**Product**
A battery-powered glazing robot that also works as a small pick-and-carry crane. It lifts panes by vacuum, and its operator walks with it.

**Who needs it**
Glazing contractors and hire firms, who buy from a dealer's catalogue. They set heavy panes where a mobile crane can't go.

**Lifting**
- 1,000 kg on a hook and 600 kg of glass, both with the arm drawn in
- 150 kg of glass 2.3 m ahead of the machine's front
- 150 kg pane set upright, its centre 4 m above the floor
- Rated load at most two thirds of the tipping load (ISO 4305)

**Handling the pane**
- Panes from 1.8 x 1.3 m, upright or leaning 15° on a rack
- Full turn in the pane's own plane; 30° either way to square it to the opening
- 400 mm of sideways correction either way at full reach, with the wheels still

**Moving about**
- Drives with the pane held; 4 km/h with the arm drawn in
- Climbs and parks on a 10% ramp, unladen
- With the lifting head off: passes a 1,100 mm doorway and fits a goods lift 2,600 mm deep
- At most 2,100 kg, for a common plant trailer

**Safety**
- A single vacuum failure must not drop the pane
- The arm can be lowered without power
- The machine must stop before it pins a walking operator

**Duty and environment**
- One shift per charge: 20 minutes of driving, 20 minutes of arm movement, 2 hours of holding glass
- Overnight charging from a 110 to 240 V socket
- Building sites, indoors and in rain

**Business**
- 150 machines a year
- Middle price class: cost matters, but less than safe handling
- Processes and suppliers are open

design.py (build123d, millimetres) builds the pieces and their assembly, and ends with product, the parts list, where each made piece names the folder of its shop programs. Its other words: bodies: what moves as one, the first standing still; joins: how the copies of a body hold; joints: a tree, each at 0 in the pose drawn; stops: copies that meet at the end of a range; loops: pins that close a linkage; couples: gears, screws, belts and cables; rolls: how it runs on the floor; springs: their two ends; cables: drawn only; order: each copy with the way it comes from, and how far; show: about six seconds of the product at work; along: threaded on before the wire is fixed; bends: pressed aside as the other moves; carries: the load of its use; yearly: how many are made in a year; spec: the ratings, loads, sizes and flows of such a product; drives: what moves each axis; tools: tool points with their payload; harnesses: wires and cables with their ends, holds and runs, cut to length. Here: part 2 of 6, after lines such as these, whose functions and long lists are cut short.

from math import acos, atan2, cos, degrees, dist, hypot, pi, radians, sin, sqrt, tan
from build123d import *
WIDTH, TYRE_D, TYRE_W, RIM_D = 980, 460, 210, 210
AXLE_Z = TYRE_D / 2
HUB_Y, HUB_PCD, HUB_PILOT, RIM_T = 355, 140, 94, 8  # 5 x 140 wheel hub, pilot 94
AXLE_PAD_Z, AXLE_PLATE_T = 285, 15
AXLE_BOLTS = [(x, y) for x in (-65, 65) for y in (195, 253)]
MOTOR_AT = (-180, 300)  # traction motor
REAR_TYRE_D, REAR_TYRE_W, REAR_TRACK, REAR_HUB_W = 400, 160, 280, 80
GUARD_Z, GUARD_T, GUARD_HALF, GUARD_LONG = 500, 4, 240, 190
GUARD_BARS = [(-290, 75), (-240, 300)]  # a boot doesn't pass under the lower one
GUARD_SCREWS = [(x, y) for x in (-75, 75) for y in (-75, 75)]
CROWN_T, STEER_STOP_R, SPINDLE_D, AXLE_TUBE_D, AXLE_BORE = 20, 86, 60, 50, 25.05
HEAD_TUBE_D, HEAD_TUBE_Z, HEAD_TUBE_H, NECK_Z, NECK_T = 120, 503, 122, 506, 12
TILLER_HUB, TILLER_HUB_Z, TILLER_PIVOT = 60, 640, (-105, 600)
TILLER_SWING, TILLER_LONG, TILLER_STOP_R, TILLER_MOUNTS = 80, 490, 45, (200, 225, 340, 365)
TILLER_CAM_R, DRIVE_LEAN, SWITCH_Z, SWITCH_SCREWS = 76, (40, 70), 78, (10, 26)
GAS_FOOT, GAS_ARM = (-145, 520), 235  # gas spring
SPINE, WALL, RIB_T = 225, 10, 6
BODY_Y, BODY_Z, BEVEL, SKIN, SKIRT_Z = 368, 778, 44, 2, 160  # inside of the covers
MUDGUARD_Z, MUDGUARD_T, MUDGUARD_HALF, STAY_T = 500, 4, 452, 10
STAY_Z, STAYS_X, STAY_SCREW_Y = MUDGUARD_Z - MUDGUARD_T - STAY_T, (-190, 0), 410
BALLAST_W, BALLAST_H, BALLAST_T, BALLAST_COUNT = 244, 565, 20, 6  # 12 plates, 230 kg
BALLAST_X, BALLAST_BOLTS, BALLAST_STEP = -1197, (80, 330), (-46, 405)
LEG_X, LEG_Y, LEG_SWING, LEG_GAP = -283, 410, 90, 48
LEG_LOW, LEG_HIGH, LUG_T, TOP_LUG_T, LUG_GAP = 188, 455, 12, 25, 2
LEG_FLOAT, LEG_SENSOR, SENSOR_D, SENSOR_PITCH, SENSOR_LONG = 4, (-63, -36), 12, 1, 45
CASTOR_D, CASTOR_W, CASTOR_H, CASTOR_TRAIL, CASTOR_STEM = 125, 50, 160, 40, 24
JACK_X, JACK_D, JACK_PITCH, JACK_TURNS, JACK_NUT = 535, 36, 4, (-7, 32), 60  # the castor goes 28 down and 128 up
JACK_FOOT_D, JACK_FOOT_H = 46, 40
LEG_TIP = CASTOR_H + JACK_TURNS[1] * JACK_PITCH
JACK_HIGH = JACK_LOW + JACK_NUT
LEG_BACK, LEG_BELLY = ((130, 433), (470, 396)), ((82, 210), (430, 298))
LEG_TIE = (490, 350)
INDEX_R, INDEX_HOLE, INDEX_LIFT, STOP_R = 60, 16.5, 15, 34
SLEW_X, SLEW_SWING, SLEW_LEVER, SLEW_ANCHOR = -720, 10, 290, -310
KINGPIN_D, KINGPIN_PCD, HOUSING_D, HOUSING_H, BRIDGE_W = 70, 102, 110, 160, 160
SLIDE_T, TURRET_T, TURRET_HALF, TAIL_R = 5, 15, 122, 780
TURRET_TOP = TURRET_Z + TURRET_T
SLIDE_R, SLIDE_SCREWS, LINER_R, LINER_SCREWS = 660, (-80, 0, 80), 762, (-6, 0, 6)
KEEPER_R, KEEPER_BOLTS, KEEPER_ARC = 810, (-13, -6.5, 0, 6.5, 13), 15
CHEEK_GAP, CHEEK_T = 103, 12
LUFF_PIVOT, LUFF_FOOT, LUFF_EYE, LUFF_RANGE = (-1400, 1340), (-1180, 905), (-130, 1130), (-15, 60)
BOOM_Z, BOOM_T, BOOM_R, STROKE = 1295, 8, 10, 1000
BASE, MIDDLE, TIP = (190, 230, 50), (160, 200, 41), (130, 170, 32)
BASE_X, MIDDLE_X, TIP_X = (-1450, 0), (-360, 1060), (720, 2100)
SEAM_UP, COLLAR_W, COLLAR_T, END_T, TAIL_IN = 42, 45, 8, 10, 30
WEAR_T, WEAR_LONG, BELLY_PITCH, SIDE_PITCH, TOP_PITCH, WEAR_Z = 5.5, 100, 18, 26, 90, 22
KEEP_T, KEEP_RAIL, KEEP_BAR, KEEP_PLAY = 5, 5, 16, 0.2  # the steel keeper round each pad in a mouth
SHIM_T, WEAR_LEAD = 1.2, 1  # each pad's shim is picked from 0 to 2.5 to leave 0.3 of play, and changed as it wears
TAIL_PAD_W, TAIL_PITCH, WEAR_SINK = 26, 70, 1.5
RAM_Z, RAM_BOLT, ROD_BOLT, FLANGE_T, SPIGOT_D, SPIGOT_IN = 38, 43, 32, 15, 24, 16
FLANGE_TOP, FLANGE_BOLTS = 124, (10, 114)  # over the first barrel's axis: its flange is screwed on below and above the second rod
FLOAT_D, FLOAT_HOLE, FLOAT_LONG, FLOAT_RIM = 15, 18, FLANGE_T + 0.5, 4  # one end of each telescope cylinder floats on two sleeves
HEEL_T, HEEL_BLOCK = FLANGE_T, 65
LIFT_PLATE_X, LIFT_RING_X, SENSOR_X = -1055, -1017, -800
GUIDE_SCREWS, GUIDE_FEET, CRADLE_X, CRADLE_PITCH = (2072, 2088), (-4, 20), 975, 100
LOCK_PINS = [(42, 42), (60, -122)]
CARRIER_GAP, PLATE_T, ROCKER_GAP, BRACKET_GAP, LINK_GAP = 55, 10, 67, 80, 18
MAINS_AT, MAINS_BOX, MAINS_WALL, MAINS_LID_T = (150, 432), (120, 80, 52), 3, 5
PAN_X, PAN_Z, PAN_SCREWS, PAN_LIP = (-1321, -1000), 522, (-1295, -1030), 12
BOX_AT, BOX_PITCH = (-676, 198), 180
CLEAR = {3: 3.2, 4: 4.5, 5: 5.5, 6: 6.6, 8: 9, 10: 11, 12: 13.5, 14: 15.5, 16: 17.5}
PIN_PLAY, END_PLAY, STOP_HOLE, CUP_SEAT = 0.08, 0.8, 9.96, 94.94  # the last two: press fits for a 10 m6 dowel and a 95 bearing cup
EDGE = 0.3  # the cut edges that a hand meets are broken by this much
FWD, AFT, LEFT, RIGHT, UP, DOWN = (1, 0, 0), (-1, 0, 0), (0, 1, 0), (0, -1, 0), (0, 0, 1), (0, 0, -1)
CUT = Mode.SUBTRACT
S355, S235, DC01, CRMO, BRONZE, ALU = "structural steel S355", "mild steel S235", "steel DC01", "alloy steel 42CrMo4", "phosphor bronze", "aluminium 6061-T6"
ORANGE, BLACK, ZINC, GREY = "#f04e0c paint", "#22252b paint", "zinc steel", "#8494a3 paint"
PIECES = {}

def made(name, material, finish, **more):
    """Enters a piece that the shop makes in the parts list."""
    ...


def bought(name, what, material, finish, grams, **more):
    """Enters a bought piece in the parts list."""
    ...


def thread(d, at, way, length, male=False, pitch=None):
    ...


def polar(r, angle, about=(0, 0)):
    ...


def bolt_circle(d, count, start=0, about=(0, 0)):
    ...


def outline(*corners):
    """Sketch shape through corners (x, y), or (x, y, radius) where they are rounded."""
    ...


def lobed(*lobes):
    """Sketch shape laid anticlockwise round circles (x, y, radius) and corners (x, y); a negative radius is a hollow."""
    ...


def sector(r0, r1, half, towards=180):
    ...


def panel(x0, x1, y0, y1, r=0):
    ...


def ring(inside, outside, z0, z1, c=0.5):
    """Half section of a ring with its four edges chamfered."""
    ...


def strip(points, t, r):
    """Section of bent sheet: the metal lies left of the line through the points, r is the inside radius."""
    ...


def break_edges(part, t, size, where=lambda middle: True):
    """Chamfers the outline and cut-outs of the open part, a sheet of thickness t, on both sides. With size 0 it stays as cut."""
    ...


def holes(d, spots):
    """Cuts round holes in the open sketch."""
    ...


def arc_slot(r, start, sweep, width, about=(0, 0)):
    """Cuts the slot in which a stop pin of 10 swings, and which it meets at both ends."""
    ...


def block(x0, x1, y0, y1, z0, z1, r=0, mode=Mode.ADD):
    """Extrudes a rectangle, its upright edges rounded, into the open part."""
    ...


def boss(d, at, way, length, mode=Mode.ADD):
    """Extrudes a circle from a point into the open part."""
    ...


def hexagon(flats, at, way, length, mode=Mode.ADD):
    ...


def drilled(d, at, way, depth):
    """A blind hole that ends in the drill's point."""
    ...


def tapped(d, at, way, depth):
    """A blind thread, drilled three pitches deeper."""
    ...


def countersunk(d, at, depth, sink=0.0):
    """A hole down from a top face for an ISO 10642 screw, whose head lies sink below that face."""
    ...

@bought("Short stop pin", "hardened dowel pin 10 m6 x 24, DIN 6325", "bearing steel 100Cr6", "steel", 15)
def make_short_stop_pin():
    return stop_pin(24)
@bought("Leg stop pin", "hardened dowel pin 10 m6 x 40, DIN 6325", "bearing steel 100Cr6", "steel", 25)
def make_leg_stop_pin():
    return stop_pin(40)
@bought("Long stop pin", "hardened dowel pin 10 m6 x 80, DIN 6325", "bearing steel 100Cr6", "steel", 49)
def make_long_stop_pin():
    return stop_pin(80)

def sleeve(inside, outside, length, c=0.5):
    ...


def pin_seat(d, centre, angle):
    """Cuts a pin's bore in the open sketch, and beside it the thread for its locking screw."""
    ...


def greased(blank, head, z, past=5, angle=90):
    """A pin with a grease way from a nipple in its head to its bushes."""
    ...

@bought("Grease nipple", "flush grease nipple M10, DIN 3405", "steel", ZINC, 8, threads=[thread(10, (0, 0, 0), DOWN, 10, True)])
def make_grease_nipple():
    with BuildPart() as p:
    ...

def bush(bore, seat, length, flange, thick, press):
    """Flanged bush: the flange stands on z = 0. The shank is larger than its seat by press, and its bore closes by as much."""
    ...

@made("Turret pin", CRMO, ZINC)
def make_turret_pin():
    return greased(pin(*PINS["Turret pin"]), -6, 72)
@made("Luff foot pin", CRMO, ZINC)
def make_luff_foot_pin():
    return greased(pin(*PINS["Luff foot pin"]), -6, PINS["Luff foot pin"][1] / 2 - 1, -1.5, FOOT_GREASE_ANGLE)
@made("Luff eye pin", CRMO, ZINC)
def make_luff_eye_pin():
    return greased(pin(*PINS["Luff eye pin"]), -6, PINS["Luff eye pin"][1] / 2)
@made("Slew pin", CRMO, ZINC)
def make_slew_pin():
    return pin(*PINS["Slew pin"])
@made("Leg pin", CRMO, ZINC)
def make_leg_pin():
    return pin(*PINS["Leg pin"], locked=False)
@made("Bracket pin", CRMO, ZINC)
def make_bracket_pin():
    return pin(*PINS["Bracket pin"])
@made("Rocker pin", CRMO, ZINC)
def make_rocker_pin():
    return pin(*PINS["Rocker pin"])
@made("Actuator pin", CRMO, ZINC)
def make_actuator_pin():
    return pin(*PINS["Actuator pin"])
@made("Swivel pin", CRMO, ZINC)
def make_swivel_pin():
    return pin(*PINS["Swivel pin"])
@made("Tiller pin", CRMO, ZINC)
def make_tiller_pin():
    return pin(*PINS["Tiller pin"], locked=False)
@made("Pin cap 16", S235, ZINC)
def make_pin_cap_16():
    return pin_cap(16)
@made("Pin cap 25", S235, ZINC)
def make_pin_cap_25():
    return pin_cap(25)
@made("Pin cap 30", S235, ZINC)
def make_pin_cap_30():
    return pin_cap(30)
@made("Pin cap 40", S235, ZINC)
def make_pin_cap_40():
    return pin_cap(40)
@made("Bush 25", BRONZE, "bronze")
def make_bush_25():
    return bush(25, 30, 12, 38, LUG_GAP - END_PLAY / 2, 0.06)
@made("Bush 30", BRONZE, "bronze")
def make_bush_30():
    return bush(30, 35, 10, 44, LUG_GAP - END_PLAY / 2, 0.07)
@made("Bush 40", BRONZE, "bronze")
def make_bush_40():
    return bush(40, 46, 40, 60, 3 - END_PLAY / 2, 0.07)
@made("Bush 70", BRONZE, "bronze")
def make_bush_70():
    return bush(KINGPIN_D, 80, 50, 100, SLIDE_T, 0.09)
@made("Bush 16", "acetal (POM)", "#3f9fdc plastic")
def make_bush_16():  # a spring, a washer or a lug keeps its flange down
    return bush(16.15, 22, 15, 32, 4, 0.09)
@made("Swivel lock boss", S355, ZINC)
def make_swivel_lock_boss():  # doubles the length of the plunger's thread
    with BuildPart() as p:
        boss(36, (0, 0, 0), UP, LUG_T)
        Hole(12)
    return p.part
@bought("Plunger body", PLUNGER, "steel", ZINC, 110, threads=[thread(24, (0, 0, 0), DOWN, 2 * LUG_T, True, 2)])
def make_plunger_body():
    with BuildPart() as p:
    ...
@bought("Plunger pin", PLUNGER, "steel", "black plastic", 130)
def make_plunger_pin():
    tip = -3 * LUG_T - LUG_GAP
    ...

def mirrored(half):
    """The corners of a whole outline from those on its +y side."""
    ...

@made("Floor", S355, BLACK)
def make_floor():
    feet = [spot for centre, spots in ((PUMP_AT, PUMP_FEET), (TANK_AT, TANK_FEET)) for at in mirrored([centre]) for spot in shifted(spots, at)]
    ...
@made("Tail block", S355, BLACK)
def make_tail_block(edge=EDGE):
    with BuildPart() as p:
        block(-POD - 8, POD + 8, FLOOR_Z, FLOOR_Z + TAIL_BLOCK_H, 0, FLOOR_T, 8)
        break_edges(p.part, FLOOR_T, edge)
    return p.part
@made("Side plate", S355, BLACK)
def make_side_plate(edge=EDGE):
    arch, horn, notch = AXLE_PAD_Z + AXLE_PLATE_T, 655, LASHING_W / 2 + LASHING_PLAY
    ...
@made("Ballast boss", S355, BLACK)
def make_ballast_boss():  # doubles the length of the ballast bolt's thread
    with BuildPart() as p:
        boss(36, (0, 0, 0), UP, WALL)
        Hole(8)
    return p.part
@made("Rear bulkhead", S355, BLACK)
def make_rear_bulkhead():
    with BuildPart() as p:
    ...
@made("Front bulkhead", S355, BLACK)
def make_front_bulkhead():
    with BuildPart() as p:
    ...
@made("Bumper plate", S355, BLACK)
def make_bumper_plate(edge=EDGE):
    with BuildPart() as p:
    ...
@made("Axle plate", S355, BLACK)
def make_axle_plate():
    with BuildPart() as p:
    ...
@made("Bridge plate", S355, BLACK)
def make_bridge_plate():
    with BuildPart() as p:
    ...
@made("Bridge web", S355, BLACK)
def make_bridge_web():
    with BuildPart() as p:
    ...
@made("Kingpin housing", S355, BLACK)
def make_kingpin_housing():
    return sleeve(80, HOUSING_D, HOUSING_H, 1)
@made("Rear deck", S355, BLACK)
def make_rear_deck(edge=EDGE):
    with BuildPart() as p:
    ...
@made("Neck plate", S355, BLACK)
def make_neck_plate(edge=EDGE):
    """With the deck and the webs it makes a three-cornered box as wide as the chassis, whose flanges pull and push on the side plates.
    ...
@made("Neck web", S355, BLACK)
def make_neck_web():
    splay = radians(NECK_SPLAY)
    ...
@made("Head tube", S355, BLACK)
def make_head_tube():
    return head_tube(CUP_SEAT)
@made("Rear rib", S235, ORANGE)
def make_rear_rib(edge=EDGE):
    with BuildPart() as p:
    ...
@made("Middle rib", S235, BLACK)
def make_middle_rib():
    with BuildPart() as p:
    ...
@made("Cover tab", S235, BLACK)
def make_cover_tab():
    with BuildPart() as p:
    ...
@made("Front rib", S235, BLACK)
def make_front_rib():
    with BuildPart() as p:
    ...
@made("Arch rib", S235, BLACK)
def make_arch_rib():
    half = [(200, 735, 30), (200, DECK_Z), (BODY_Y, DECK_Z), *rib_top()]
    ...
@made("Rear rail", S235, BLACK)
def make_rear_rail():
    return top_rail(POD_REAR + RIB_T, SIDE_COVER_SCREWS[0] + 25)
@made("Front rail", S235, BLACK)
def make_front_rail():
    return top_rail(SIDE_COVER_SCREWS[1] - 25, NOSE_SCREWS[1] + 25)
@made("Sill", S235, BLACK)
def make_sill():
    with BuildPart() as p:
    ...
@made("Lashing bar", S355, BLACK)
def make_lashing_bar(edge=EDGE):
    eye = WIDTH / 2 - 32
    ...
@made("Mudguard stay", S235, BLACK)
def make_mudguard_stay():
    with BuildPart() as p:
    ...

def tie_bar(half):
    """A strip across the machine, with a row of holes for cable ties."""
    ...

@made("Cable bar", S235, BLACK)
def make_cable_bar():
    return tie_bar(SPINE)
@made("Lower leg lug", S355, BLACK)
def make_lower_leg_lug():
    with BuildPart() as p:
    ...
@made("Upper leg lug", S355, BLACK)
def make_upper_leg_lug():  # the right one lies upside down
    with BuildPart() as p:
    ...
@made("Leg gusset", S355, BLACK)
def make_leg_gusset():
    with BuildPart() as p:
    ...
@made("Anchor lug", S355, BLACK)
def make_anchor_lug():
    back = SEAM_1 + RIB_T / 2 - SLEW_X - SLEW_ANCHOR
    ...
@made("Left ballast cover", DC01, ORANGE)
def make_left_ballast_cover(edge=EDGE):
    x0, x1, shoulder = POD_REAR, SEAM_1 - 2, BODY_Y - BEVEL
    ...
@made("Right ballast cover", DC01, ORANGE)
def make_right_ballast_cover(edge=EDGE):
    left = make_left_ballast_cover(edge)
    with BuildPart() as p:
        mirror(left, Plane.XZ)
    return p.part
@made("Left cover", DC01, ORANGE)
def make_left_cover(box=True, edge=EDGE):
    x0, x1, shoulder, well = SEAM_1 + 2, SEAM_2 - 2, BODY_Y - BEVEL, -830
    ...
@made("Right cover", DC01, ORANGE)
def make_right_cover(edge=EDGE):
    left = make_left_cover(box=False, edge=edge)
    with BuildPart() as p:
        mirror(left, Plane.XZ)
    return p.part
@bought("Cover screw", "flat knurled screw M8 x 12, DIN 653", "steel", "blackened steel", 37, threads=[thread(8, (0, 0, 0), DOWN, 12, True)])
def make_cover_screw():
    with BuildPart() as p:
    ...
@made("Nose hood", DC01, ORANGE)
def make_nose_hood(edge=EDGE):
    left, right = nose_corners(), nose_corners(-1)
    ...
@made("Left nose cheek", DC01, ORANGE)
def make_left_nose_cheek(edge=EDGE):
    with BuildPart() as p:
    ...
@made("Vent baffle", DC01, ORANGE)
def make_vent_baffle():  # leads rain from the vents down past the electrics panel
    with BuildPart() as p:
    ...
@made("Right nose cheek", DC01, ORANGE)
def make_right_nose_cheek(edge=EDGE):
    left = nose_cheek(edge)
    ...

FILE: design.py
@made("Well pan", DC01, ORANGE)
def make_well_pan():  # closes the bay under the turret
    with BuildPart() as p:
        with BuildSketch(Plane.YZ.offset(PAN_X[0])):
            add(strip([(-SPINE, 36), (-SPINE, 0), (SPINE, 0), (SPINE, 36)], SKIN, SKIN))
        extrude(amount=PAN_X[1] - PAN_X[0])
        with BuildSketch(Plane.XZ):  # a lip over the pump motor, so that rain runs off at the rear
            add(strip([(PAN_X[1], 0), (PAN_X[1] + PAN_LIP, 0), (PAN_X[1] + PAN_LIP, 20)], SKIN, SKIN))
        extrude(amount=SPINE - 8, both=True)
        with BuildSketch(Plane.XZ.offset(8 - SPINE)):  # and one that leads it past the mains box
            add(strip([(PAN_X[0] - PAN_LIP, 20), (PAN_X[0] - PAN_LIP, 0), (PAN_X[0], 0)], SKIN, SKIN))
        extrude(amount=MAINS_BOX[0] + 40)
        for x in PAN_SCREWS:
            boss(7, (x, -SPINE, 22), LEFT, 2 * SPINE, CUT)
        block(-1285, -1125, -188, -102, 0, SKIN, 30, CUT)  # reaches oil filler and filter with the turret slewed
    return p.part


@bought("Grommet", "rubber grommet for a 26 mm hole in 10 mm plate", "rubber", "black rubber", 6)
def make_grommet():
    with BuildPart() as p:
        with BuildSketch(Plane.XZ):
            add(outline((10, -WALL - 3), (12.5, -WALL - 3), (14, -WALL), (13, -WALL), (13, 0), (16, 0), (16, 2), (10, 2)))
        revolve(axis=Axis.Z)
    return p.part


@bought("Cable gland", "cable gland M20x1.5, EN 62444", "PA6", "black plastic", 12, threads=[thread(20, (0, 0, 0), DOWN, 9, True, 1.5)])
def make_cable_gland():
    with BuildPart() as p:
        boss(20, (0, 0, -9), UP, 35)
        fillet(p.edges().sort_by(Axis.Z)[-1], 5)
        for z in (0, 11):
            hexagon(24, (0, 0, z), UP, 6)
        boss(14, (0, 0, -9), UP, 20, CUT)
        Hole(2.9)
    return p.part


MOUNT_T, MOUNT_H, MOUNT_SADDLE = 4.5, 8.5, 16


@bought("Tie mount", "screw-on cable tie mount for M3", "PA6", "black plastic", 3)
def make_tie_mount():
    with BuildPart() as p:
        block(-8, 8, -MOUNT_SADDLE - 7, 8, 0, MOUNT_T, 3)
        block(-8, 8, -MOUNT_SADDLE - 7, 7 - MOUNT_SADDLE, MOUNT_T, MOUNT_H, 3)
        block(-3, 3, -MOUNT_SADDLE - 7, 7 - MOUNT_SADDLE, MOUNT_T, MOUNT_H - 2, mode=CUT)
        Hole(CLEAR[3] / 2)
    return p.part


@made("Mudguard", S235, "#2c303a paint")
def make_mudguard(edge=EDGE):
    with BuildPart() as p:
        with BuildSketch(Plane.XZ):
            add(strip([(220, 435), (104, MUDGUARD_Z), (-225, MUDGUARD_Z)], MUDGUARD_T, 5))
        extrude(amount=MUDGUARD_HALF, both=True)
        for x in STAYS_X:
            for s in (1, -1):
                boss(CLEAR[8], (x, s * STAY_SCREW_Y, MUDGUARD_Z), DOWN, MUDGUARD_T, CUT)
        break_edges(p.part, MUDGUARD_T, edge)
    return p.part


@bought("Document box", "manual holder with lid and brass inserts, 248 x 145", "PP", "#f04e0c plastic", 420, threads=[thread(6, (s * BOX_PITCH / 2, 0, 0), UP, 13) for s in (1, -1)])
def make_document_box():
    with BuildPart() as p:
        block(-124, 124, -72, 72, 16, 30, 22)
        fillet(p.edges().group_by(Axis.Z)[-1], 6)
        block(-121, 121, -69, 69, 0, 16, 19)
        boss(10, (-90, 73, 19), FWD, 180)
        for s in (1, -1):
            boss(6, (s * BOX_PITCH / 2, 0, 0), UP, 13, CUT)
    return p.part


@made("Ballast plate", S235, BLACK)
def make_ballast_plate():
    half, (x, z) = BALLAST_W / 2, BALLAST_STEP
    with BuildPart() as p:
        with BuildSketch():
            add(outline(*[(*c, 10) for c in ((-half, 0), (half, 0), (half, BALLAST_H), (x, BALLAST_H), (x, z), (-half, z))]))  # the step clears the slewed turret
            with Locations(((x + half) / 2, BALLAST_H - 45)):
                SlotOverall(110, 32, mode=CUT)
            holes(20, [(0, z) for z in BALLAST_BOLTS])
        extrude(amount=BALLAST_T)
    return p.part


# ---------------------------------------------------------------- Drive axle and wheels
TRANSAXLE = "differential transaxle 50:1 with AC motor 24 V 2 kW, speed sensor and spring-applied brake of 14 N m"
MOTOR_STUDS = [(MOTOR_AT[0], y, MOTOR_AT[1] + 100) for y in (20, -15, -50)]


@bought("Transaxle", TRANSAXLE, "cast iron", "dark grey paint", 68000, threads=[thread(14, (x, s * y, AXLE_PAD_Z - AXLE_Z), DOWN, 25) for x, y in AXLE_BOLTS for s in (1, -1)])
def make_transaxle():
    mx, mz, top = MOTOR_AT[0], MOTOR_AT[1] - AXLE_Z, AXLE_PAD_Z - AXLE_Z
    with BuildPart() as p:
        with BuildSketch(Plane.XZ.offset(-160)):
            add(lobed((0, 0, 105), (mx, mz, 82)))
        extrude(amount=100)
        fillet(p.edges().filter_by(Plane.XZ), 14)
        boss(80, (0, 20 - HUB_Y, 0), LEFT, 2 * HUB_Y - 40)
        boss(140, (0, 60, 0), RIGHT, 90)
        boss(150, (mx, 60, mz), RIGHT, 200)
        boss(128, (mx, -140, mz), RIGHT, 55)
        block(mx - 22, mx + 22, -70, 40, mz + 60, mz + 100, 5)
        for s in (1, -1):
            block(-85, 85, s * 222 - 47, s * 222 + 47, top - 25, top, 8)
            for x, y in AXLE_BOLTS:
                boss(14, (x, s * y, top), DOWN, 25, CUT)
        boss(40.1, (0, -HUB_Y, 0), LEFT, 2 * HUB_Y, CUT)
    return p.part


@bought("Axle shafts", TRANSAXLE, "steel", "steel", 12500, threads=[thread(14, (x, y, s * HUB_Y), (0, 0, -s), 19) for x, y in bolt_circle(HUB_PCD, 5) for s in (1, -1)])
def make_axle_shafts():
    with BuildPart() as p:
        Cylinder(20, 2 * HUB_Y)
        for s in (1, -1):
            boss(170, (0, 0, s * HUB_Y), (0, 0, -s), 19.8)
            boss(HUB_PILOT - 0.2, (0, 0, s * HUB_Y), (0, 0, s), 22)
        with Locations(*bolt_circle(HUB_PCD, 5)):
            Hole(7)
    return p.part


FRONT_WHEEL = "foam-filled industrial all-terrain wheel 18x9-8, 16 PR, rated 1,500 kg, 5 x 140"
REAR_WHEEL = "foam-filled ribbed wheel 16x6.50-8, 10 PR, rated 500 kg, with hub for 6205 bearings"


@bought("Front tyre", FRONT_WHEEL, "rubber", "black rubber", 24000)
def make_front_tyre():
    r, w, lugs = TYRE_D / 2, TYRE_W / 2, 30
    with BuildPart() as p:
        with BuildSketch(Plane.XZ):
            add(outline(*mirrored([(r, w - 4, 22), (r - 70, w + 1, 60), (RIM_D / 2, w - 18)])))
        revolve(axis=Axis.Z)
        for s in (1, -1):
            with PolarLocations(r, lugs, 90 * s / lugs), Locations(Pos(0, 0, s * 66) * Rot(s * 20, 0, 0)):
                Box(24, 17, 120, mode=CUT)
    return p.part


@bought("Front rim", FRONT_WHEEL, "steel", BLACK, 5500)
def make_front_rim():
    r, w, face = RIM_D / 2, TYRE_W / 2 - 18, HUB_Y - (WIDTH - TYRE_W) / 2
    with BuildPart() as p:
        with BuildSketch(Plane.XZ):
            add(outline(*mirrored([(r, w), (r + 9, w + 4), (r + 9, w + 8), (r - 5, w + 4)])))
            add(panel(HUB_PILOT / 2, r - 2, face, face + RIM_T))
        revolve(axis=Axis.Z)
        with Locations(*bolt_circle(HUB_PCD, 5)):
            Hole(CLEAR[14] / 2)
    return p.part


@bought("Rear tyre", REAR_WHEEL, "rubber", "black rubber", 13500)
def make_rear_tyre():
    r, w = REAR_TYRE_D / 2, REAR_TYRE_W / 2
    with BuildPart() as p:
        with BuildSketch(Plane.XZ):
            add(outline(*mirrored([(r, 26, 120), (r - 8, w - 3, 24), (r - 55, w + 1, 40), (RIM_D / 2, w - 14)])))  # crowned, to steer lightly
            with Locations((r, 0)), GridLocations(0, 26, 1, 4):
                Rectangle(12, 6, mode=CUT)
        revolve(axis=Axis.Z)
    return p.part


@bought("Rear rim", REAR_WHEEL, "steel", BLACK, 4200)
def make_rear_rim():
    r, w, hub, seat = RIM_D / 2, REAR_TYRE_W / 2 - 14, REAR_HUB_W / 2, (52 - 0.015) / 2  # M7 seat for a 6205
    with BuildPart() as p:
        with BuildSketch(Plane.XZ):
            add(outline(*mirrored([(r, w), (r + 8, w + 4), (r + 8, w + 7), (r - 4, w + 3), (r - 4, 3), (33, 3), (33, hub), (seat, hub), (seat, hub - 15), (23, hub - 15)])))
        revolve(axis=Axis.Z)
    return p.part


PIECES["Wheel bearing inner"] = PIECES["Wheel bearing outer"] = {"bought": "BEARING 6205"}


def make_wheel_bearing_inner():
    return sleeve(25, 33.6, 15, 0.3)


def make_wheel_bearing_outer():
    return sleeve(34, 52, 15, 0.3)


@made("Axle washer", S355, ZINC)
def make_axle_washer():
    with BuildPart() as p:
        boss(33, (0, 0, 0), UP, RIB_T)
        Hole(16.5 / 2)
    return p.part


@made("Bearing spacer", S235, ZINC)
def make_bearing_spacer():
    return sleeve(25.5, 32, REAR_HUB_W - 30)


# ---------------------------------------------------------------- Steering and tiller
@made("Rear axle", CRMO, "steel")
def make_rear_axle():  # it lies greased in the axle tube, unwelded, and its nuts clamp the bearings against that tube
    seat = (REAR_TRACK + REAR_HUB_W) / 2 - 1
    with BuildPart() as p:
        with BuildSketch(Plane.XZ):
            add(outline(*mirrored([(12.5, seat - 1), (12, seat), (8, seat), (8, seat + 26.5), (6.5, seat + 28), (0, seat + 28)])))
        revolve(axis=Axis.Z)
    return p.part


def axle_tube(bore):
    r, end = AXLE_TUBE_D / 2, (REAR_TRACK - REAR_HUB_W) / 2
    with BuildPart() as p:
        with BuildSketch(Plane.XZ):
            add(outline(*mirrored([(r, end - 20), (16.5, end - 3), (16.5, end), (bore / 2, end)])))
        revolve(axis=Axis.Z)
    return p.part


@made("Axle tube", S355, BLACK)
def make_axle_tube():  # 56 MPa at its welds with the whole rear load on one wheel
    return axle_tube(AXLE_BORE)


def tube(w, h, wall, z0, z1):
    """Adds a length of square or rectangular tube along z."""
    block(-w / 2, w / 2, -h / 2, h / 2, z0, z1, 2 * wall)
    block(wall - w / 2, w / 2 - wall, wall - h / 2, h / 2 - wall, z0, z1, wall, CUT)


@made("Fork post", S355, BLACK)
def make_fork_post():
    with BuildPart() as p:
        tube(80, 80, 6, -45, GUARD_Z - GUARD_T - CROWN_T - REAR_TYRE_D / 2)
        boss(AXLE_TUBE_D + 0.2, (0, -40, 0), LEFT, 80, CUT)
    return p.part


@made("Fork crown", S355, BLACK)
def make_fork_crown():
    with BuildPart() as p:
        with BuildSketch():
            RectangleRounded(206, 190, 20)
            holes(SPINDLE_D + 0.4, [(0, 0)])
            holes(8, GUARD_SCREWS)
            holes(12, [(-STEER_STOP_R, 0)])
        extrude(amount=CROWN_T)
    return p.part


@made("Steering spindle", S355, "steel")
def make_steering_spindle():  # 150 MPa when the drive shoves the wheels sideways at full lock
    foot, seat = GUARD_Z - GUARD_T, SPINDLE_D / 2
    collar, neck = HEAD_TUBE_Z + 3 - foot, TILLER_HUB_Z - foot
    top, r = neck + TILLER_HUB, 35 / 2 - 0.03
    with BuildPart() as p:
        with BuildSketch(Plane.XZ):
            add(outline((0, -CROWN_T), (seat - 1, -CROWN_T), (seat, 1 - CROWN_T), (seat, 0), (seat + 7, 0), (seat + 7, collar), (seat, collar, 1.5), (seat, neck - 1.5), (seat - 1.5, neck),
                        (r, neck), (r, top - 1), (r - 1, top), (0, top)))
        revolve(axis=Axis.Z)
        boss(10.2, (-20, 0, neck + TILLER_HUB / 2), FWD, 40, CUT)
    return p.part


TAPER_BEARING = "sealed tapered roller bearing 32012, 60 x 95 x 23"


@bought("Steering bearing cone", TAPER_BEARING, "steel", "steel", 380)
def make_steering_bearing_cone():
    with BuildPart() as p:
        with BuildSketch(Plane.XZ):
            add(outline((30, 0), (37, 0), (42, 23), (31.6, 23), (30, 21.4)))
        revolve(axis=Axis.Z)
    return p.part


@bought("Steering bearing cup", TAPER_BEARING, "steel", "steel", 210)
def make_steering_bearing_cup():
    with BuildPart() as p:
        with BuildSketch(Plane.XZ):
            add(outline((37.03, 0), (46.5, 0), (47.5, 1), (47.5, 23), (42.03, 23)))
        revolve(axis=Axis.Z)
    return p.part


@bought("Spindle nut", "self-locking slotted nut M60x2", "steel", ZINC, 170, threads=[thread(SPINDLE_D, (0, 0, 0), UP, 11, pitch=2)])
def make_spindle_nut():
    with BuildPart() as p:
        with BuildSketch(Plane.XZ):
            add(outline((30, 0), (36.5, 0), (40, 2), (40, 11), (30, 11)))
        revolve(axis=Axis.Z)
        with PolarLocations(40, 4):
            Box(6, 7, 24, mode=CUT)
    return p.part


@made("Guard top", S235, "#2c303a paint")
def make_guard_top(edge=EDGE):
    with BuildPart() as p:
        with BuildSketch():
            add(outline(*mirrored([(GUARD_LONG, GUARD_HALF), (60 - GUARD_LONG, GUARD_HALF), (-GUARD_LONG, GUARD_HALF - 65)])))
            holes(SPINDLE_D + 34, [(0, 0)])
            holes(CLEAR[8], GUARD_SCREWS)
            holes(CLEAR[12], [(-STEER_STOP_R, 0)])
        extrude(amount=GUARD_T)
        break_edges(p.part, GUARD_T, edge)
    return p.part


@made("Guard side", S235, BLACK)
def make_guard_side(edge=EDGE):
    with BuildPart() as p:
        with BuildSketch():
            add(lobed((GUARD_LONG, GUARD_Z), (-GUARD_LONG, GUARD_Z), (*GUARD_BARS[1], 24), (*GUARD_BARS[0], 17), (-60, 350, -70), (GUARD_LONG - 15, GUARD_Z - 45, 15)))
            holes(20.4, GUARD_BARS)
        extrude(amount=RIB_T)
        break_edges(p.part, RIB_T, edge)
    return p.part


@made("Guard bar", S235, BLACK)
def make_guard_bar():
    with BuildPart() as p:
        Cylinder(10, 2 * (GUARD_HALF + RIB_T + 5))
        chamfer(p.edges().filter_by(Plane.XY), EDGE)
    return p.part


@made("Tiller hub", S235, BLACK)
def make_tiller_hub():
    with BuildPart() as p:
        Box(TILLER_HUB, TILLER_HUB, TILLER_HUB)
        Hole(35 / 2)
        boss(10.2, (-TILLER_HUB / 2, 0, 0), FWD, TILLER_HUB, CUT)
    return p.part


@made("Tiller lug", S235, BLACK)
def make_tiller_lug():  # reaches down behind the head tube
    low, high = TILLER_HUB_Z + 6, TILLER_HUB_Z + TILLER_HUB
    with BuildPart() as p:
        with BuildSketch():
            add(lobed((22, low), (22, high), (-62, high), (-84, TILLER_PIVOT[1] + 64), (*TILLER_PIVOT, TILLER_STOP_R + 16), (*GAS_FOOT, 14), (-45, low)))
            with Locations(TILLER_PIVOT):  # the cam that the tiller switch senses
                add(sector(55, TILLER_CAM_R, (DRIVE_LEAN[1] - DRIVE_LEAN[0]) / 2, 90 + sum(DRIVE_LEAN) / 2))
            holes(16, [TILLER_PIVOT])
            holes(8, [GAS_FOOT])
            arc_slot(TILLER_STOP_R, 90, TILLER_SWING, 11, TILLER_PIVOT)
        extrude(amount=PLATE_T)
    return p.part


@made("Tiller arm", S235, BLACK)
def make_tiller_arm():
    with BuildPart() as p:
        tube(40, 50, 3, -24, TILLER_LONG)
        for d, z in ((22, 0), (STOP_HOLE, TILLER_STOP_R), (CLEAR[6], TILLER_LONG - 25)):
            boss(d, (0, -25, z), LEFT, 50, CUT)
        for z in (*TILLER_MOUNTS, *[SWITCH_Z + z for z in SWITCH_SCREWS]):
            boss(3, (0, -25, z), LEFT, 3, CUT)
    return p.part


@bought("Tiller switch", "inductive block sensor 24 V, range 4 mm, two antivalent outputs, IP67, with lead", "PBT-GF30", "black plastic", 45)
def make_tiller_switch():  # with the tiller upright or right down, traction is cut and the brake falls in
    with BuildPart() as p:
        block(-7, 7, -16, 0, 0, 34, 2)
        for z in SWITCH_SCREWS:
            boss(CLEAR[3], (0, 0, z), RIGHT, 16, CUT)
    return p.part


@made("Gas spring boss", S235, BLACK)
def make_gas_spring_boss():
    with BuildPart() as p:
        boss(20, (0, 0, 0), UP, 15)
        Hole(4)
    return p.part


@bought("Shoulder screw", "shoulder screw ISO 7379 10 x 20, M8", "steel", "blackened steel", 26, threads=[thread(8, (0, 0, 0), DOWN, 13, True)])
def make_shoulder_screw():
    with BuildPart() as p:
        boss(8, (0, 0, 0), DOWN, 13)
        boss(9.97, (0, 0, 0), UP, 20)
        boss(16, (0, 0, 20), UP, 7)
        hexagon(5, (0, 0, 27), DOWN, 4, CUT)
    return p.part


def barrel(bore, outside, rod, stroke, dead, eye):
    """Adds a cylinder's barrel along x from its eye (hole, outside, width); the piston's room begins at dead."""
    hole, round_, wide = eye
    boss(round_, (0, -wide / 2, 0), LEFT, wide)
    block(0, dead - 8, -wide / 2 + 1, wide / 2 - 1, -round_ / 3, round_ / 3)
    boss(outside, (dead - 10, 0, 0), FWD, stroke + 10 + bore)
    boss(bore, (dead, 0, 0), FWD, stroke + bore / 2, CUT)
    boss(rod + 0.1, (dead, 0, 0), FWD, stroke + 2 * bore, CUT)
    boss(hole, (0, -wide / 2, 0), LEFT, wide, CUT)


def piston_rod(bore, rod, length, eye):
    """A piston rod from its eye back along -x to the piston's far face."""
    hole, round_, wide = eye
    with BuildPart() as p:
        boss(round_, (0, -wide / 2, 0), LEFT, wide)
        block(-0.9 * round_, 0, -wide / 2 + 1, wide / 2 - 1, -0.3 * rod, 0.3 * rod)
        boss(rod, (-length, 0, 0), FWD, length - 0.8 * round_)
        boss(bore - 0.1, (-length, 0, 0), FWD, bore / 2)
        boss(hole, (0, -wide / 2, 0), LEFT, wide, CUT)
    return p.part


GAS_SPRING = "gas spring 8/18, stroke 100, 220 N"


@bought("Gas spring tube", GAS_SPRING, "steel", "black paint", 130)
def make_gas_spring_tube():
    with BuildPart() as p:
        barrel(16, 18, 8, 100, 70, (10.05, 18, 19.6))
    return p.part


@bought("Gas spring rod", GAS_SPRING, "steel", "chrome", 70)
def make_gas_spring_rod():
    return piston_rod(16, 8, 152, (10.05, 18, 19.6))


TILLER_HEAD = "CAN tiller head 24 V with thumb throttle, belly switch, function keys and an input for the tiller switch"


@bought("Tiller head", TILLER_HEAD, "PA6-GF30", "black plastic", 1900, threads=[thread(6, (0, s * 21.8, -25), (0, -s, 0), 14) for s in (1, -1)])
def make_tiller_head():
    trunk = [(8, 0, 54, 62), (35, -6, 70, 96), (70, -18, 92, 150), (104, -22, 92, 160)]  # z, x, depth, width
    horn = [(60, -8, 75, 29, 19), (110, -26, 90, 26, 18), (160, -48, 96, 21, 17), (195, -66, 84, 16, 24), (214, -77, 70, 8, 14)]  # y, x, z, half depth, half height
    loop = [(25, -4, 26, 16, 12), (100, -24, 26, 13, 10), (160, -50, 38, 11, 10), (200, -68, 70, 7, 8)]
    with BuildPart() as p:
        loft([Pos(x, 0, z) * panel(-d / 2, d / 2, -w / 2, w / 2, 20) for z, x, d, w in trunk])
        for s in (1, -1):
            for rows in (horn, loop):
                loft([Pos(x, s * y, z) * (Plane.XZ * panel(-a, a, -b, b, 0.9 * min(a, b))) for y, x, z, a, b in rows])
        block(-22, 22, -27, 27, 0, 20, 8)
        block(-16.8, 16.8, -21.8, 21.8, -45, 0, 4)
        boss(6, (0, -25, -25), LEFT, 50, CUT)
    return p.part


@bought("Belly switch", TILLER_HEAD, "PA6", "#d41a45 plastic", 90)
def make_belly_switch():
    with BuildPart() as p:
        with BuildSketch(Plane.XZ):
            add(outline((-22, 0), (-22, 24, 12), (-108, 24, 22), (-108, -34, 12), (-72, -34), (-72, 0)))
        extrude(amount=41, both=True)
    return p.part


@bought("Thumb throttle", TILLER_HEAD, "PA6", "#f58a12 plastic", 25)
def make_thumb_throttle():
    with BuildPart() as p:
        with BuildSketch():
            add(outline((-78, -16, 5), (-14, -16, 8), (-14, 18, 4), (-28, 18, 4), (-34, 2, 6), (-62, 2, 6), (-66, 18, 3), (-78, 18, 3)))
        extrude(amount=18)
    return p.part


# ---------------------------------------------------------------- Stabilizers
@made("Leg side", S355, BLACK)
def make_leg_side(edge=EDGE):
    low, high, tip = LEG_LOW + LUG_T, LEG_HIGH - LUG_T, JACK_X + JACK_NUT / 2 + 5
    with BuildPart() as p:
        with BuildSketch():
            add(outline((-20, low), (80, low), (LEG_BELLY[1][0], LEG_TIP), (tip, LEG_TIP, 8), (tip, JACK_HIGH, 8), (LEG_BACK[1][0], JACK_HIGH), (112, high), (10, high), (-20, LEG_HIGH - 60)))
            holes(20.4, [LEG_TIE])
        extrude(amount=RIB_T)
        break_edges(p.part, RIB_T, edge)
    return p.part

@made("Leg belly", S355, BLACK)
def make_leg_belly():  # closes the leg to a box, against the castor's twist
    with BuildPart() as p:
        block(0, round(dist(*LEG_BELLY)), -LEG_GAP / 2, LEG_GAP / 2, -RIB_T, 0)
    return p.part


@made("Leg back", S355, BLACK)
def make_leg_back():
    with BuildPart() as p:
        block(0, round(dist(*LEG_BACK)), -LEG_GAP / 2, LEG_GAP / 2, -RIB_T, 0)
    return p.part


@made("Leg tie", "stainless steel 304", "stainless steel")
def make_leg_tie():  # masked when the leg is painted
    with BuildPart() as p:
        Cylinder(10, LEG_GAP + 2 * RIB_T + 10)
    return p.part


@made("Leg heel plate", S355, BLACK)
def make_leg_heel_plate():
    with BuildPart() as p:
        with BuildSketch():
            add(outline(*mirrored([(78, 36), (-34, 36, 14)])))
            holes(30, [(0, 0)])
        extrude(amount=LUG_T)
    return p.part


@made("Leg index plate", S355, BLACK)
def make_leg_index_plate():
    with BuildPart() as p:
        with BuildSketch():
            add(lobed((0, 0, 50), (0, -INDEX_R, 20)))
            add(panel(0, 125, -36, 36, 8))
            add(sector(30, INDEX_R + 14, LEG_SWING / 2, -LEG_SWING / 2))  # the plunger's track
            add(lobed((0, 0, 11), (*LEG_SENSOR, 11)))  # the finger that the sensor sees
            holes(30, [(0, 0)])
            holes(INDEX_HOLE, [polar(INDEX_R, a) for a in (0, -LEG_SWING)])
            arc_slot(STOP_R, 180 - LEG_SWING, LEG_SWING, 12)
        extrude(amount=LUG_T)
    return p.part


@bought("Leg sensor", "inductive sensor M12x1 24 V, flush, range 3 mm, PNP closer, IP67, with lock nut and M12 socket", "brass", "nickel", 30,
        threads=[thread(SENSOR_D, (0, 0, 0), UP, TOP_LUG_T, True, SENSOR_PITCH)])
def make_leg_sensor():
    with BuildPart() as p:
        boss(SENSOR_D, (0, 0, 0), UP, SENSOR_LONG)
        hexagon(17, (0, 0, TOP_LUG_T), UP, 4)
    return p.part


@made("Jack nut", S355, BLACK)
def make_jack_nut():
    with BuildPart() as p:
        block(-JACK_NUT / 2, JACK_NUT / 2, -LEG_GAP / 2, LEG_GAP / 2, 0, JACK_NUT)
        Hole(JACK_D / 2)
        boss(10, (JACK_NUT / 2, 0, JACK_NUT / 2), AFT, JACK_NUT / 2, CUT)
    return p.part


JACK_BAR = JACK_HIGH - CASTOR_H - JACK_TURNS[0] * JACK_PITCH + 5  # from the spindle's foot to its tommy bar, which ends the way down


@made("Jack spindle", CRMO, "blackened steel")
def make_jack_spindle():  # its foot is at z = 0; 13 kN on the castor's trail bend it with 195 MPa
    r, foot, top = JACK_D / 2, JACK_FOOT_D / 2, -JACK_BAR - 14
    with BuildPart() as p:
        with BuildSketch(Plane.XZ):
            add(outline((0, top), (r - 3, top), (r, top + 3), (r, r - foot - JACK_FOOT_H), (foot, -JACK_FOOT_H), (foot, -1), (foot - 1, 0), (0, 0)))
        revolve(axis=Axis.Z)
        drilled(CASTOR_STEM - 2, (0, 0, 0), DOWN, 40)
        boss(CASTOR_STEM, (0, 0, 0), DOWN, 34, CUT)
        boss(STOP_HOLE, (0, -r, -JACK_BAR), LEFT, JACK_D, CUT)
    return p.part


@bought("Jack knob", "star knob screw M10 x 16 with brass tip, DIN 6336", "steel", "black plastic", 36, threads=[thread(10, (0, 0, 0), DOWN, 16, True)])
def make_jack_knob():  # locks the spindle
    return star_knob(16)


# Wound right down, or on a rise, the two castors take the front axle's whole load: 1,160 kg each with the pane, and 1,260 on one with the boom slewed. With 1,000 kg on the hook and 400 of boom out, one takes up to 1,440.
CASTOR = "heavy-duty swivel castor with forged head, cast polyamide wheel 125 x 50, stem M24x2, 1,500 kg at 4 km/h"
CASTOR_AXLE = (CASTOR_TRAIL, 0, CASTOR_D / 2 - CASTOR_H)


@bought("Castor stem", CASTOR, "steel", ZINC, 480, threads=[thread(CASTOR_STEM, (0, 0, 0), UP, 30, True, 2)])
def make_castor_stem():
    with BuildPart() as p:
        boss(CASTOR_STEM, (0, 0, 0), UP, 30)
        hexagon(55, (0, 0, 0), DOWN, 8)
        boss(30, (0, 0, -8), DOWN, 16)
        boss(50, (0, 0, -24), DOWN, 6)
    return p.part


@bought("Castor fork", CASTOR, "steel", "black paint", 1150)
def make_castor_fork():
    (x, _, z), inner = CASTOR_AXLE, CASTOR_W / 2 + 2
    with BuildPart() as p:
        with BuildSketch(Plane.XZ):
            add(lobed((32, -10), (-28, -10), (-28, -30), (x, z, 22)))
        extrude(amount=inner + 6, both=True)
        block(-30, x + 30, -inner, inner, z - 30, -22, mode=CUT)
        boss(72, (0, 0, -8.1), DOWN, 15.8)
        boss(30.1, (0, 0, 0), DOWN, 30, CUT)
        boss(20, (x, -inner, z), LEFT, 2 * inner)
        for s in (1, -1):
            hexagon(24, (x, s * (inner + 6), z), (0, s, 0), 3)
    return p.part


@bought("Castor wheel", CASTOR, "PA6", "white plastic", 850)
def make_castor_wheel():
    with BuildPart() as p:
        with BuildSketch(Plane.XZ):
            add(outline(*mirrored([(CASTOR_D / 2, CASTOR_W / 2, 6), (26, CASTOR_W / 2), (24, CASTOR_W / 2 + 1.7), (10.1, CASTOR_W / 2 + 1.7)])))
        revolve(axis=Axis.Z)
    return p.part


# ---------------------------------------------------------------- Turret
@made("Turret base", S355, ORANGE)
def make_turret_base():
    with BuildPart() as p:
        with BuildSketch():
            Circle(TAIL_R)
            add(outline(*mirrored([(80, TURRET_HALF, 20), (-TAIL_R - 1, TURRET_HALF)])), mode=Mode.INTERSECT)
            add(lobed((-60, 100), (60, 100), (0, SLEW_LEVER, 28)))
            add(panel(-235, -115, -80, 80, 25), mode=CUT)  # hoses and cables rise here
            holes(KINGPIN_D, [(0, 0)])
            holes(25, [(0, SLEW_LEVER)])
            holes(12, bolt_circle(KINGPIN_PCD, 6))
            holes(5, [polar(LINER_R, 180 + a) for a in LINER_SCREWS])
        extrude(amount=TURRET_T)
    return p.part


@made("Turret cheek", S355, ORANGE)
def make_turret_cheek(edge=EDGE):
    with BuildPart() as p:
        with BuildSketch():
            add(lobed((-1440, TURRET_TOP), (SLEW_X + 60, TURRET_TOP), (SLEW_X + 45, 650, 15), (-990, 830, -80), (*LUFF_FOOT, 70), (*LUFF_PIVOT, 62), (-1440, 1000)))
            pin_seat(40, LUFF_PIVOT, 270)
            pin_seat(40, LUFF_FOOT, 90)
        extrude(amount=CHEEK_T)
        break_edges(p.part, CHEEK_T, edge)
    return p.part


@made("Turret web", S355, ORANGE)
def make_turret_web():
    with BuildPart() as p:
        with BuildSketch():
            add(panel(-CHEEK_GAP, CHEEK_GAP, TURRET_TOP, 1080))
            add(panel(-85, 85, TURRET_TOP + 25, TURRET_TOP + 125, 20), mode=CUT)
        extrude(amount=WALL)
    return p.part


@made("Turret back", S355, ORANGE)
def make_turret_back():
    with BuildPart() as p:
        with BuildSketch():
            add(panel(-CHEEK_GAP, CHEEK_GAP, TURRET_TOP, 840))
            add(panel(-55, 55, 680, 790, 25), mode=CUT)
        extrude(amount=WALL)
    return p.part


@made("Slew lug", S355, ORANGE)
def make_slew_lug():
    root = CHEEK_GAP + CHEEK_T - SLEW_LEVER
    with BuildPart() as p:
        with BuildSketch():
            add(lobed((-55, root), (50, root), (0, 0, 28)))
            pin_seat(25, (0, 0), 270)
        extrude(amount=TURRET_T)
    return p.part


@made("Foot boss", S355, ORANGE)
def make_foot_boss():
    return sleeve(40, 75, CHEEK_GAP - 21, 1)


@made("Hose bar", S235, ORANGE)
def make_hose_bar():
    return tie_bar(CHEEK_GAP)


KINGPIN_LONG = TURRET_T + HOUSING_H + 2 * SLIDE_T + END_PLAY


def plain_kingpin():
    r = (KINGPIN_D - PIN_PLAY) / 2
    with BuildPart() as p:
        with BuildSketch(Plane.XZ):
            add(outline((0, -12), (63, -12), (64, -11), (64, 0), (r, 0), (r, KINGPIN_LONG - 3), (r - 1.5, KINGPIN_LONG), (0, KINGPIN_LONG)))
        revolve(axis=Axis.Z)
        tapped(16, (0, 0, KINGPIN_LONG), DOWN, 30)
        with Locations(*bolt_circle(KINGPIN_PCD, 6, 30)):
            Hole(CLEAR[12] / 2)
    return p.part


@made("Kingpin", CRMO, "steel")
def make_kingpin():
    return greased(plain_kingpin(), -12, 76)


@made("Kingpin cap", S355, ZINC)
def make_kingpin_cap():
    with BuildPart() as p:
        boss(100, (0, 0, 0), UP, LUG_T)
        Hole(CLEAR[16] / 2)
    return p.part


@made("Slide pad", "PA6", "white plastic")
def make_slide_pad():
    with BuildPart() as p:
        block(-25, 25, -100, 100, 0, SLIDE_T)
        for y in SLIDE_SCREWS:
            countersunk(5, (0, y, SLIDE_T), SLIDE_T, 0.5)
    return p.part


@made("Tail liner", "acetal (POM)", "white plastic")
def make_tail_liner():
    with BuildPart() as p:
        with BuildSketch():
            add(sector(LINER_R - 16, LINER_R + 16, 8.5))
        extrude(amount=SLIDE_T)
        for a in LINER_SCREWS:
            countersunk(5, (*polar(LINER_R, 180 + a), SLIDE_T), SLIDE_T, 0.5)
    return p.part


def keeper(inner, thick, edge=0):
    with BuildPart() as p:
        with BuildSketch():
            add(sector(inner, KEEPER_R + 26, KEEPER_ARC))
            holes(CLEAR[12], [polar(KEEPER_R, 180 + a) for a in KEEPER_BOLTS])
        extrude(amount=thick)
        break_edges(p.part, thick, edge)
    return p.part


@made("Keeper spacer", S355, BLACK)
def make_keeper_spacer():
    return keeper(TAIL_R + 4, TURRET_T + 2 * SLIDE_T)


@made("Keeper shim", "stainless steel 304", "stainless steel")
def make_keeper_shim():  # sets the tail's running clearance
    return keeper(TAIL_R + 4, 0.5)


@made("Keeper arc", S355, BLACK)
def make_keeper_arc(edge=EDGE):  # holds the turret's tail down against the load
    return keeper(LINER_R - 18, 20, edge)


SLEW_CYLINDER = "hydraulic cylinder 50/30 x 104, 180 bar, with bushed eyes, load-holding valves and centre switch"
LUFF_CYLINDER = "hydraulic cylinder 80/50 x 600, 180 bar, with valve pad and grooved bronze bushes in its eyes"
LUFF_VALVE_X, LUFF_VALVE_SCREWS, LUFF_PORTS, LUFF_RAM_EYE = 270, (-28, 28), (103, 71), (46, 76, 41)


@bought("Slew barrel", SLEW_CYLINDER, "steel", "black paint", 3600)
def make_slew_barrel():
    with BuildPart() as p:
        barrel(50, 60, 30, 104, 52, (25, 48, 33))
        block(60, 150, 27, 62, -22, 22, 3)
    return p.part


@bought("Slew rod", SLEW_CYLINDER, "steel", "chrome", 1500)
def make_slew_rod():
    return piston_rod(50, 30, -SLEW_ANCHOR - 104, (25, 48, 33))


@bought("Luff barrel", LUFF_CYLINDER, "steel", ORANGE, 17000, threads=[thread(8, (LUFF_VALVE_X + x, 58, 0), RIGHT, 14) for x in LUFF_VALVE_SCREWS])
def make_luff_barrel():
    with BuildPart() as p:
        barrel(80, 92, 50, 600, 56, LUFF_RAM_EYE)
        block(LUFF_VALVE_X - 40, LUFF_VALVE_X + 40, 42, 58, -20, 20)
        boss(12, (LUFF_VALVE_X, 51, 0), FWD, 420)
        block(680, 710, 42, 62, -12, 12, 3)
        for x in LUFF_VALVE_SCREWS:
            boss(8, (LUFF_VALVE_X + x, 58, 0), RIGHT, 14, CUT)
    return p.part


@bought("Luff valve", "flanged counterbalance valve G1/4 with emergency lowering knob and two pressure transducers, 4-20 mA", "steel", ZINC, 2400)
def make_luff_valve():
    with BuildPart() as p:
        block(-45, 45, 58, 170, -25, 25, 3)
        for y in (122, 152):
            hexagon(24, (45, y, 0), FWD, 22)
            boss(15, (67, y, 0), FWD, 25)
        hexagon(19, (0, 140, 25), UP, 8)
        boss(26, (0, 140, 33), UP, 12)  # lets the boom down without power
        for x in LUFF_VALVE_SCREWS:
            boss(CLEAR[8], (x, 170, 0), RIGHT, 112, CUT)
            boss(14, (x, 170, 0), RIGHT, 4, CUT)
    return p.part


@bought("Luff rod", LUFF_CYLINDER, "steel", "chrome", 14500)
def make_luff_rod():
    with BuildPart() as p:
        add(piston_rod(80, 50, 897, LUFF_RAM_EYE))
        for s in (1, -1):
            block(-170, -50, s * 19.5, s * 30, -25, 25, mode=CUT)  # flats between the boom's lugs
    return p.part


@bought("Luff eye bush", LUFF_CYLINDER, BRONZE, "bronze", 140)
def make_luff_eye_bush():
    seat, _, wide = LUFF_RAM_EYE
    with BuildPart() as p:
        with BuildSketch(Plane.XZ):
            add(ring(40, seat, -wide / 2, wide / 2))
            add(panel(19, 21, -3, 3), mode=CUT)  # grease groove, over the pin's cross hole
        revolve(axis=Axis.Z)
    return p.part


# ---------------------------------------------------------------- Boom
def seam(section):
    return section[2] + SEAM_UP - section[1] / 2


def upper_line(section, grow=0):
    y, z = section[0] / 2 + grow, section[1] / 2 + grow
    return [(y, seam(section)), (y, z), (-y, z), (-y, seam(section))]


def lower_line(section, grow=0):
    y, z, c = section[0] / 2 + grow, -section[1] / 2 - grow, section[2] + grow * (2 - sqrt(2))
    return [(-y, seam(section)), (-y, z + c), (c - y, z), (y - c, z), (y, z + c), (y, seam(section))]


def end_face(section, grow, r):
    """A plate of the section's shape, larger all round by grow."""
    return outline(*[(*c, r) for c in upper_line(section, grow)[1:-1] + lower_line(section, grow)[1:-1]])


# Each kind of pad in a mouth: how far in it begins, its length and width, and its keeper's screws. A belly pad carries up to 44 kN, at 8 MPa
BELLY_SCREWS = [(-13, k * BELLY_PITCH) for k in (1, 0, -1)]
MOUTH_PADS = {"Top": (33, 45, 112, mirrored([(-COLLAR_W / 2, TOP_PITCH / 2)])),
              "Side": (33, 45, 44, mirrored([(-COLLAR_W / 2, SIDE_PITCH / 2)])),  # ends 11 above the inner section's seam
              "Belly": (23, 90, 62, BELLY_SCREWS), "Narrow belly": (23, 90, 52, BELLY_SCREWS)}  # each as wide as the flat that runs on it


def mouth_pads(section, x):
    """Each pad in a section's mouth at x: its kind, and a plane on the inner wall that looks inward."""
    y, z = section[0] / 2 - BOOM_T, section[1] / 2 - BOOM_T
    return [("Top", Plane((x, 0, z), FWD, DOWN)), ("Belly" if section == BASE else "Narrow belly", Plane((x, 0, -z), FWD, UP)),
            *[("Side", Plane((x, s * y, WEAR_Z), FWD, (0, -s, 0))) for s in (1, -1)]]


def tail_pads(section, x):
    """A plane that looks outward under each pad on a section's tail; the upper two lie close to the webs, which carry their load."""
    y, z = section[0] / 2, section[1] / 2
    corner = y - BOOM_T - BOOM_R - TAIL_PAD_W / 2
    return [*[Plane((x, s * corner, z), FWD, UP) for s in (1, -1)], *[Plane((x, s * y, WEAR_Z), FWD, (0, s, 0)) for s in (1, -1)], Plane((x, 0, -z), FWD, DOWN)]


def mouth_holes(section, x):
    for kind, seat in mouth_pads(section, x):
        for spot in MOUTH_PADS[kind][3]:
            boss(CLEAR[8], seat.from_local_coords((*spot, 1)), -seat.z_dir, BOOM_T + COLLAR_T + 2, CUT)


def shell(section, span, line):
    """One press-braked half of a boom section, from its tail at x = 0."""
    length = span[1] - span[0]
    with BuildPart() as p:
        with BuildSketch(Plane.YZ):
            add(strip(line(section), BOOM_T, BOOM_R))
        extrude(amount=length)
        if section != TIP:
            mouth_holes(section, length)
        for seat in tail_pads(section, WEAR_LONG / 2) if section != BASE else ():
            for s in (1, -1):
                boss(6, seat.from_local_coords((s * TAIL_PITCH / 2, 0, 1)), -seat.z_dir, BOOM_T + 2, CUT)
    return p.part


@made("Base channel", S355, ORANGE)
def make_base_channel():
    with BuildPart() as p:
        add(shell(BASE, BASE_X, upper_line))
        boss(70.4, (LUFF_PIVOT[0] - BASE_X[0], -BASE[0] / 2, LUFF_PIVOT[1] - BOOM_Z), LEFT, BASE[0], CUT)
        for s in (1, -1):
            boss(6, (SENSOR_X + s * 55 - BASE_X[0], -BASE[0] / 2, 65), LEFT, BOOM_T, CUT)
    return p.part


@made("Base trough", S355, ORANGE)
def make_base_trough():
    return shell(BASE, BASE_X, lower_line)


@made("Middle channel", S355, ORANGE)
def make_middle_channel():
    return shell(MIDDLE, MIDDLE_X, upper_line)


@made("Middle trough", S355, ORANGE)
def make_middle_trough():
    return shell(MIDDLE, MIDDLE_X, lower_line)


@made("Tip channel", S355, ORANGE)
def make_tip_channel():
    with BuildPart() as p:
        add(shell(TIP, TIP_X, upper_line))
        for z in GUIDE_FEET:
            boss(8, (sum(GUIDE_SCREWS) / 2 - TIP_X[0], -TIP[0] / 2, z), LEFT, BOOM_T, CUT)
    return p.part


@made("Tip trough", S355, ORANGE)
def make_tip_trough():
    return shell(TIP, TIP_X, lower_line)


def collar(section, line):
    with BuildPart() as p:
        with BuildSketch(Plane.YZ):
            add(strip(line(section, COLLAR_T), COLLAR_T, BOOM_R))
        extrude(amount=COLLAR_W / 2, both=True)
        mouth_holes(section, COLLAR_W / 2)
    return p.part


@made("Base upper collar", S235, ORANGE)
def make_base_upper_collar():
    return collar(BASE, upper_line)


@made("Base lower collar", S235, ORANGE)
def make_base_lower_collar():
    return collar(BASE, lower_line)


@made("Middle upper collar", S235, ORANGE)
def make_middle_upper_collar():
    return collar(MIDDLE, upper_line)


@made("Middle lower collar", S235, ORANGE)
def make_middle_lower_collar():
    return collar(MIDDLE, lower_line)


TAIL_SCREWS = [(s * TAIL_PITCH / 2, 0) for s in (1, -1)]


def pad_face(kind, grow=0.0):
    start, length, width = (-WEAR_LONG / 2, WEAR_LONG, TAIL_PAD_W) if kind == "Tail" else MOUTH_PADS[kind][:3]
    return panel(-start - length - grow, grow - start, -width / 2 - grow, width / 2 + grow)


def wear_pad(kind):
    """Of oil-filled cast polyamide. A tail pad is screwed on; a pad in a mouth lies in the window of its keeper."""
    with BuildPart() as p:
        with BuildSketch():
            add(pad_face(kind))
        extrude(amount=WEAR_T)
        chamfer(p.edges().group_by(Axis.Z)[-1], WEAR_LEAD)
        for spot in TAIL_SCREWS if kind == "Tail" else ():
            countersunk(6, (*spot, WEAR_T), WEAR_T, WEAR_SINK)
    return p.part


def pad_shim(kind):
    with BuildPart() as p:
        with BuildSketch():
            add(pad_face(kind))
            if kind == "Tail":
                holes(CLEAR[6], TAIL_SCREWS)
        extrude(amount=SHIM_T)
    return p.part


def pad_keeper(kind):
    """Screwed to the wall, it closes round pad and shim. A belly pad's drag of 4.4 kN bears on its end with 19 MPa, and with 28 on the thickest shim."""
    start, length, width, spots = MOUTH_PADS[kind]
    half = width / 2 + KEEP_PLAY + KEEP_RAIL
    with BuildPart() as p:
        with BuildSketch():
            add(panel(-start - length - KEEP_BAR, 0, -half, half, 3))
            add(pad_face(kind, KEEP_PLAY), mode=CUT)
            holes(8, spots)
        extrude(amount=KEEP_T)
    return p.part


@made("Top wear pad", "PA6", "white plastic")
def make_top_wear_pad():
    return wear_pad("Top")


@made("Top shim", "stainless steel 304", "stainless steel")
def make_top_shim():
    return pad_shim("Top")


@made("Top pad keeper", S355, ZINC)
def make_top_pad_keeper():
    return pad_keeper("Top")


@made("Side wear pad", "PA6", "white plastic")
def make_side_wear_pad():
    return wear_pad("Side")


@made("Side shim", "stainless steel 304", "stainless steel")
def make_side_shim():
    return pad_shim("Side")


@made("Side pad keeper", S355, ZINC)
def make_side_pad_keeper():
    return pad_keeper("Side")


@made("Belly wear pad", "PA6", "white plastic")
def make_belly_wear_pad():
    return wear_pad("Belly")


@made("Belly shim", "stainless steel 304", "stainless steel")
def make_belly_shim():
    return pad_shim("Belly")


@made("Belly pad keeper", S355, ZINC)
def make_belly_pad_keeper():
    return pad_keeper("Belly")


@made("Narrow belly wear pad", "PA6", "white plastic")
def make_narrow_belly_wear_pad():
    return wear_pad("Narrow belly")


@made("Narrow belly shim", "stainless steel 304", "stainless steel")
def make_narrow_belly_shim():
    return pad_shim("Narrow belly")


@made("Narrow belly pad keeper", S355, ZINC)
def make_narrow_belly_pad_keeper():
    return pad_keeper("Narrow belly")


@made("Tail wear pad", "PA6", "white plastic")
def make_tail_wear_pad():
    return wear_pad("Tail")


@made("Tail shim", "stainless steel 304", "stainless steel")
def make_tail_shim():
    return pad_shim("Tail")


@made("Heel boss", S355, ORANGE)
def make_heel_boss():
    return sleeve(46, 70, 2 * CHEEK_GAP - 6, 1)


@made("Heel plate", S355, ORANGE)
def make_heel_plate():
    with BuildPart() as p:
        with BuildSketch():
            add(end_face(BASE, 3, 15))
            holes(FLOAT_HOLE, [(s * ROD_BOLT, -RAM_Z) for s in (1, -1)])
            holes(28, [(0, -RAM_Z)])
        extrude(amount=HEEL_T)
    return p.part


@made("Float sleeve", CRMO, ZINC)
def make_float_sleeve():  # takes the screw's clamping force, so that the wear pads carry the boom and the rods don't
    return bush(10.2, FLOAT_D, FLOAT_LONG, 24, FLOAT_RIM, 0)


@made("Middle tail plate", S355, ORANGE)
def make_middle_tail_plate():
    with BuildPart() as p:
        with BuildSketch():
            add(end_face(MIDDLE, -BOOM_T - 0.2, 12))
            holes(60.5, [(0, -RAM_Z)])
            add(panel(-48, 48, RAM_Z - 27, RAM_Z + 27, 5), mode=CUT)  # the second rod's foot passes, and is bolted straight to the first barrel
            holes(10, [(s * RAM_BOLT, z - RAM_Z) for z in FLANGE_BOLTS for s in (1, -1)])
        extrude(amount=END_T)
    return p.part


@made("Tip tail plate", S355, ORANGE)
def make_tip_tail_plate():
    with BuildPart() as p:
        with BuildSketch():
            add(end_face(TIP, -BOOM_T - 0.2, 12))
            holes(64, [(0, -RAM_Z), (0, RAM_Z)])
            holes(10, [(s * RAM_BOLT, RAM_Z) for s in (1, -1)])
        extrude(amount=END_T)
    return p.part


@made("Luff lug", S355, ORANGE)
def make_luff_lug():
    root = BOOM_Z - BASE[1] / 2 - LUFF_EYE[1]
    with BuildPart() as p:
        with BuildSketch():
            add(lobed((70, root), (-135, root), (-135, root - 10), (0, 0, 40), (70, root - 10)))
            pin_seat(40, (0, 0), 180)
        extrude(amount=15)
    return p.part


@made("Lifting plate", S355, ORANGE)
def make_lifting_plate():
    with BuildPart() as p:
        with BuildSketch():
            RectangleRounded(230, 116, 30)
        extrude(amount=RIB_T)
    return p.part


@bought("Lifting ring", "weld-on lifting point 2 t", S355, "#c4161c paint", 480)
def make_lifting_ring():
    with BuildPart() as p:
        with Locations((0, 0, 11)):
            Torus(36, 8)
        with BuildSketch(Plane.XZ):
            add(outline((12, 0), (54, 0), (50, 27, 12), (16, 27, 12)))
        extrude(amount=19, both=True)
    return p.part


@made("Tip plate", S355, ORANGE)
def make_tip_plate():
    with BuildPart() as p:
        with BuildSketch():
            RectangleRounded(TIP[0] + 10, TIP[1] + 8, 8)
            holes(30, [(0, -40)])  # vent
        extrude(amount=END_T)
    return p.part


@made("Tip lug", S355, ORANGE)
def make_tip_lug():
    with BuildPart() as p:
        with BuildSketch():
            add(lobed((0, 80), (0, -95), (*LOCK_PINS[1], 27), (*LOCK_PINS[0], 30)))
            holes(25, LOCK_PINS)
        extrude(amount=PLATE_T)
    return p.part
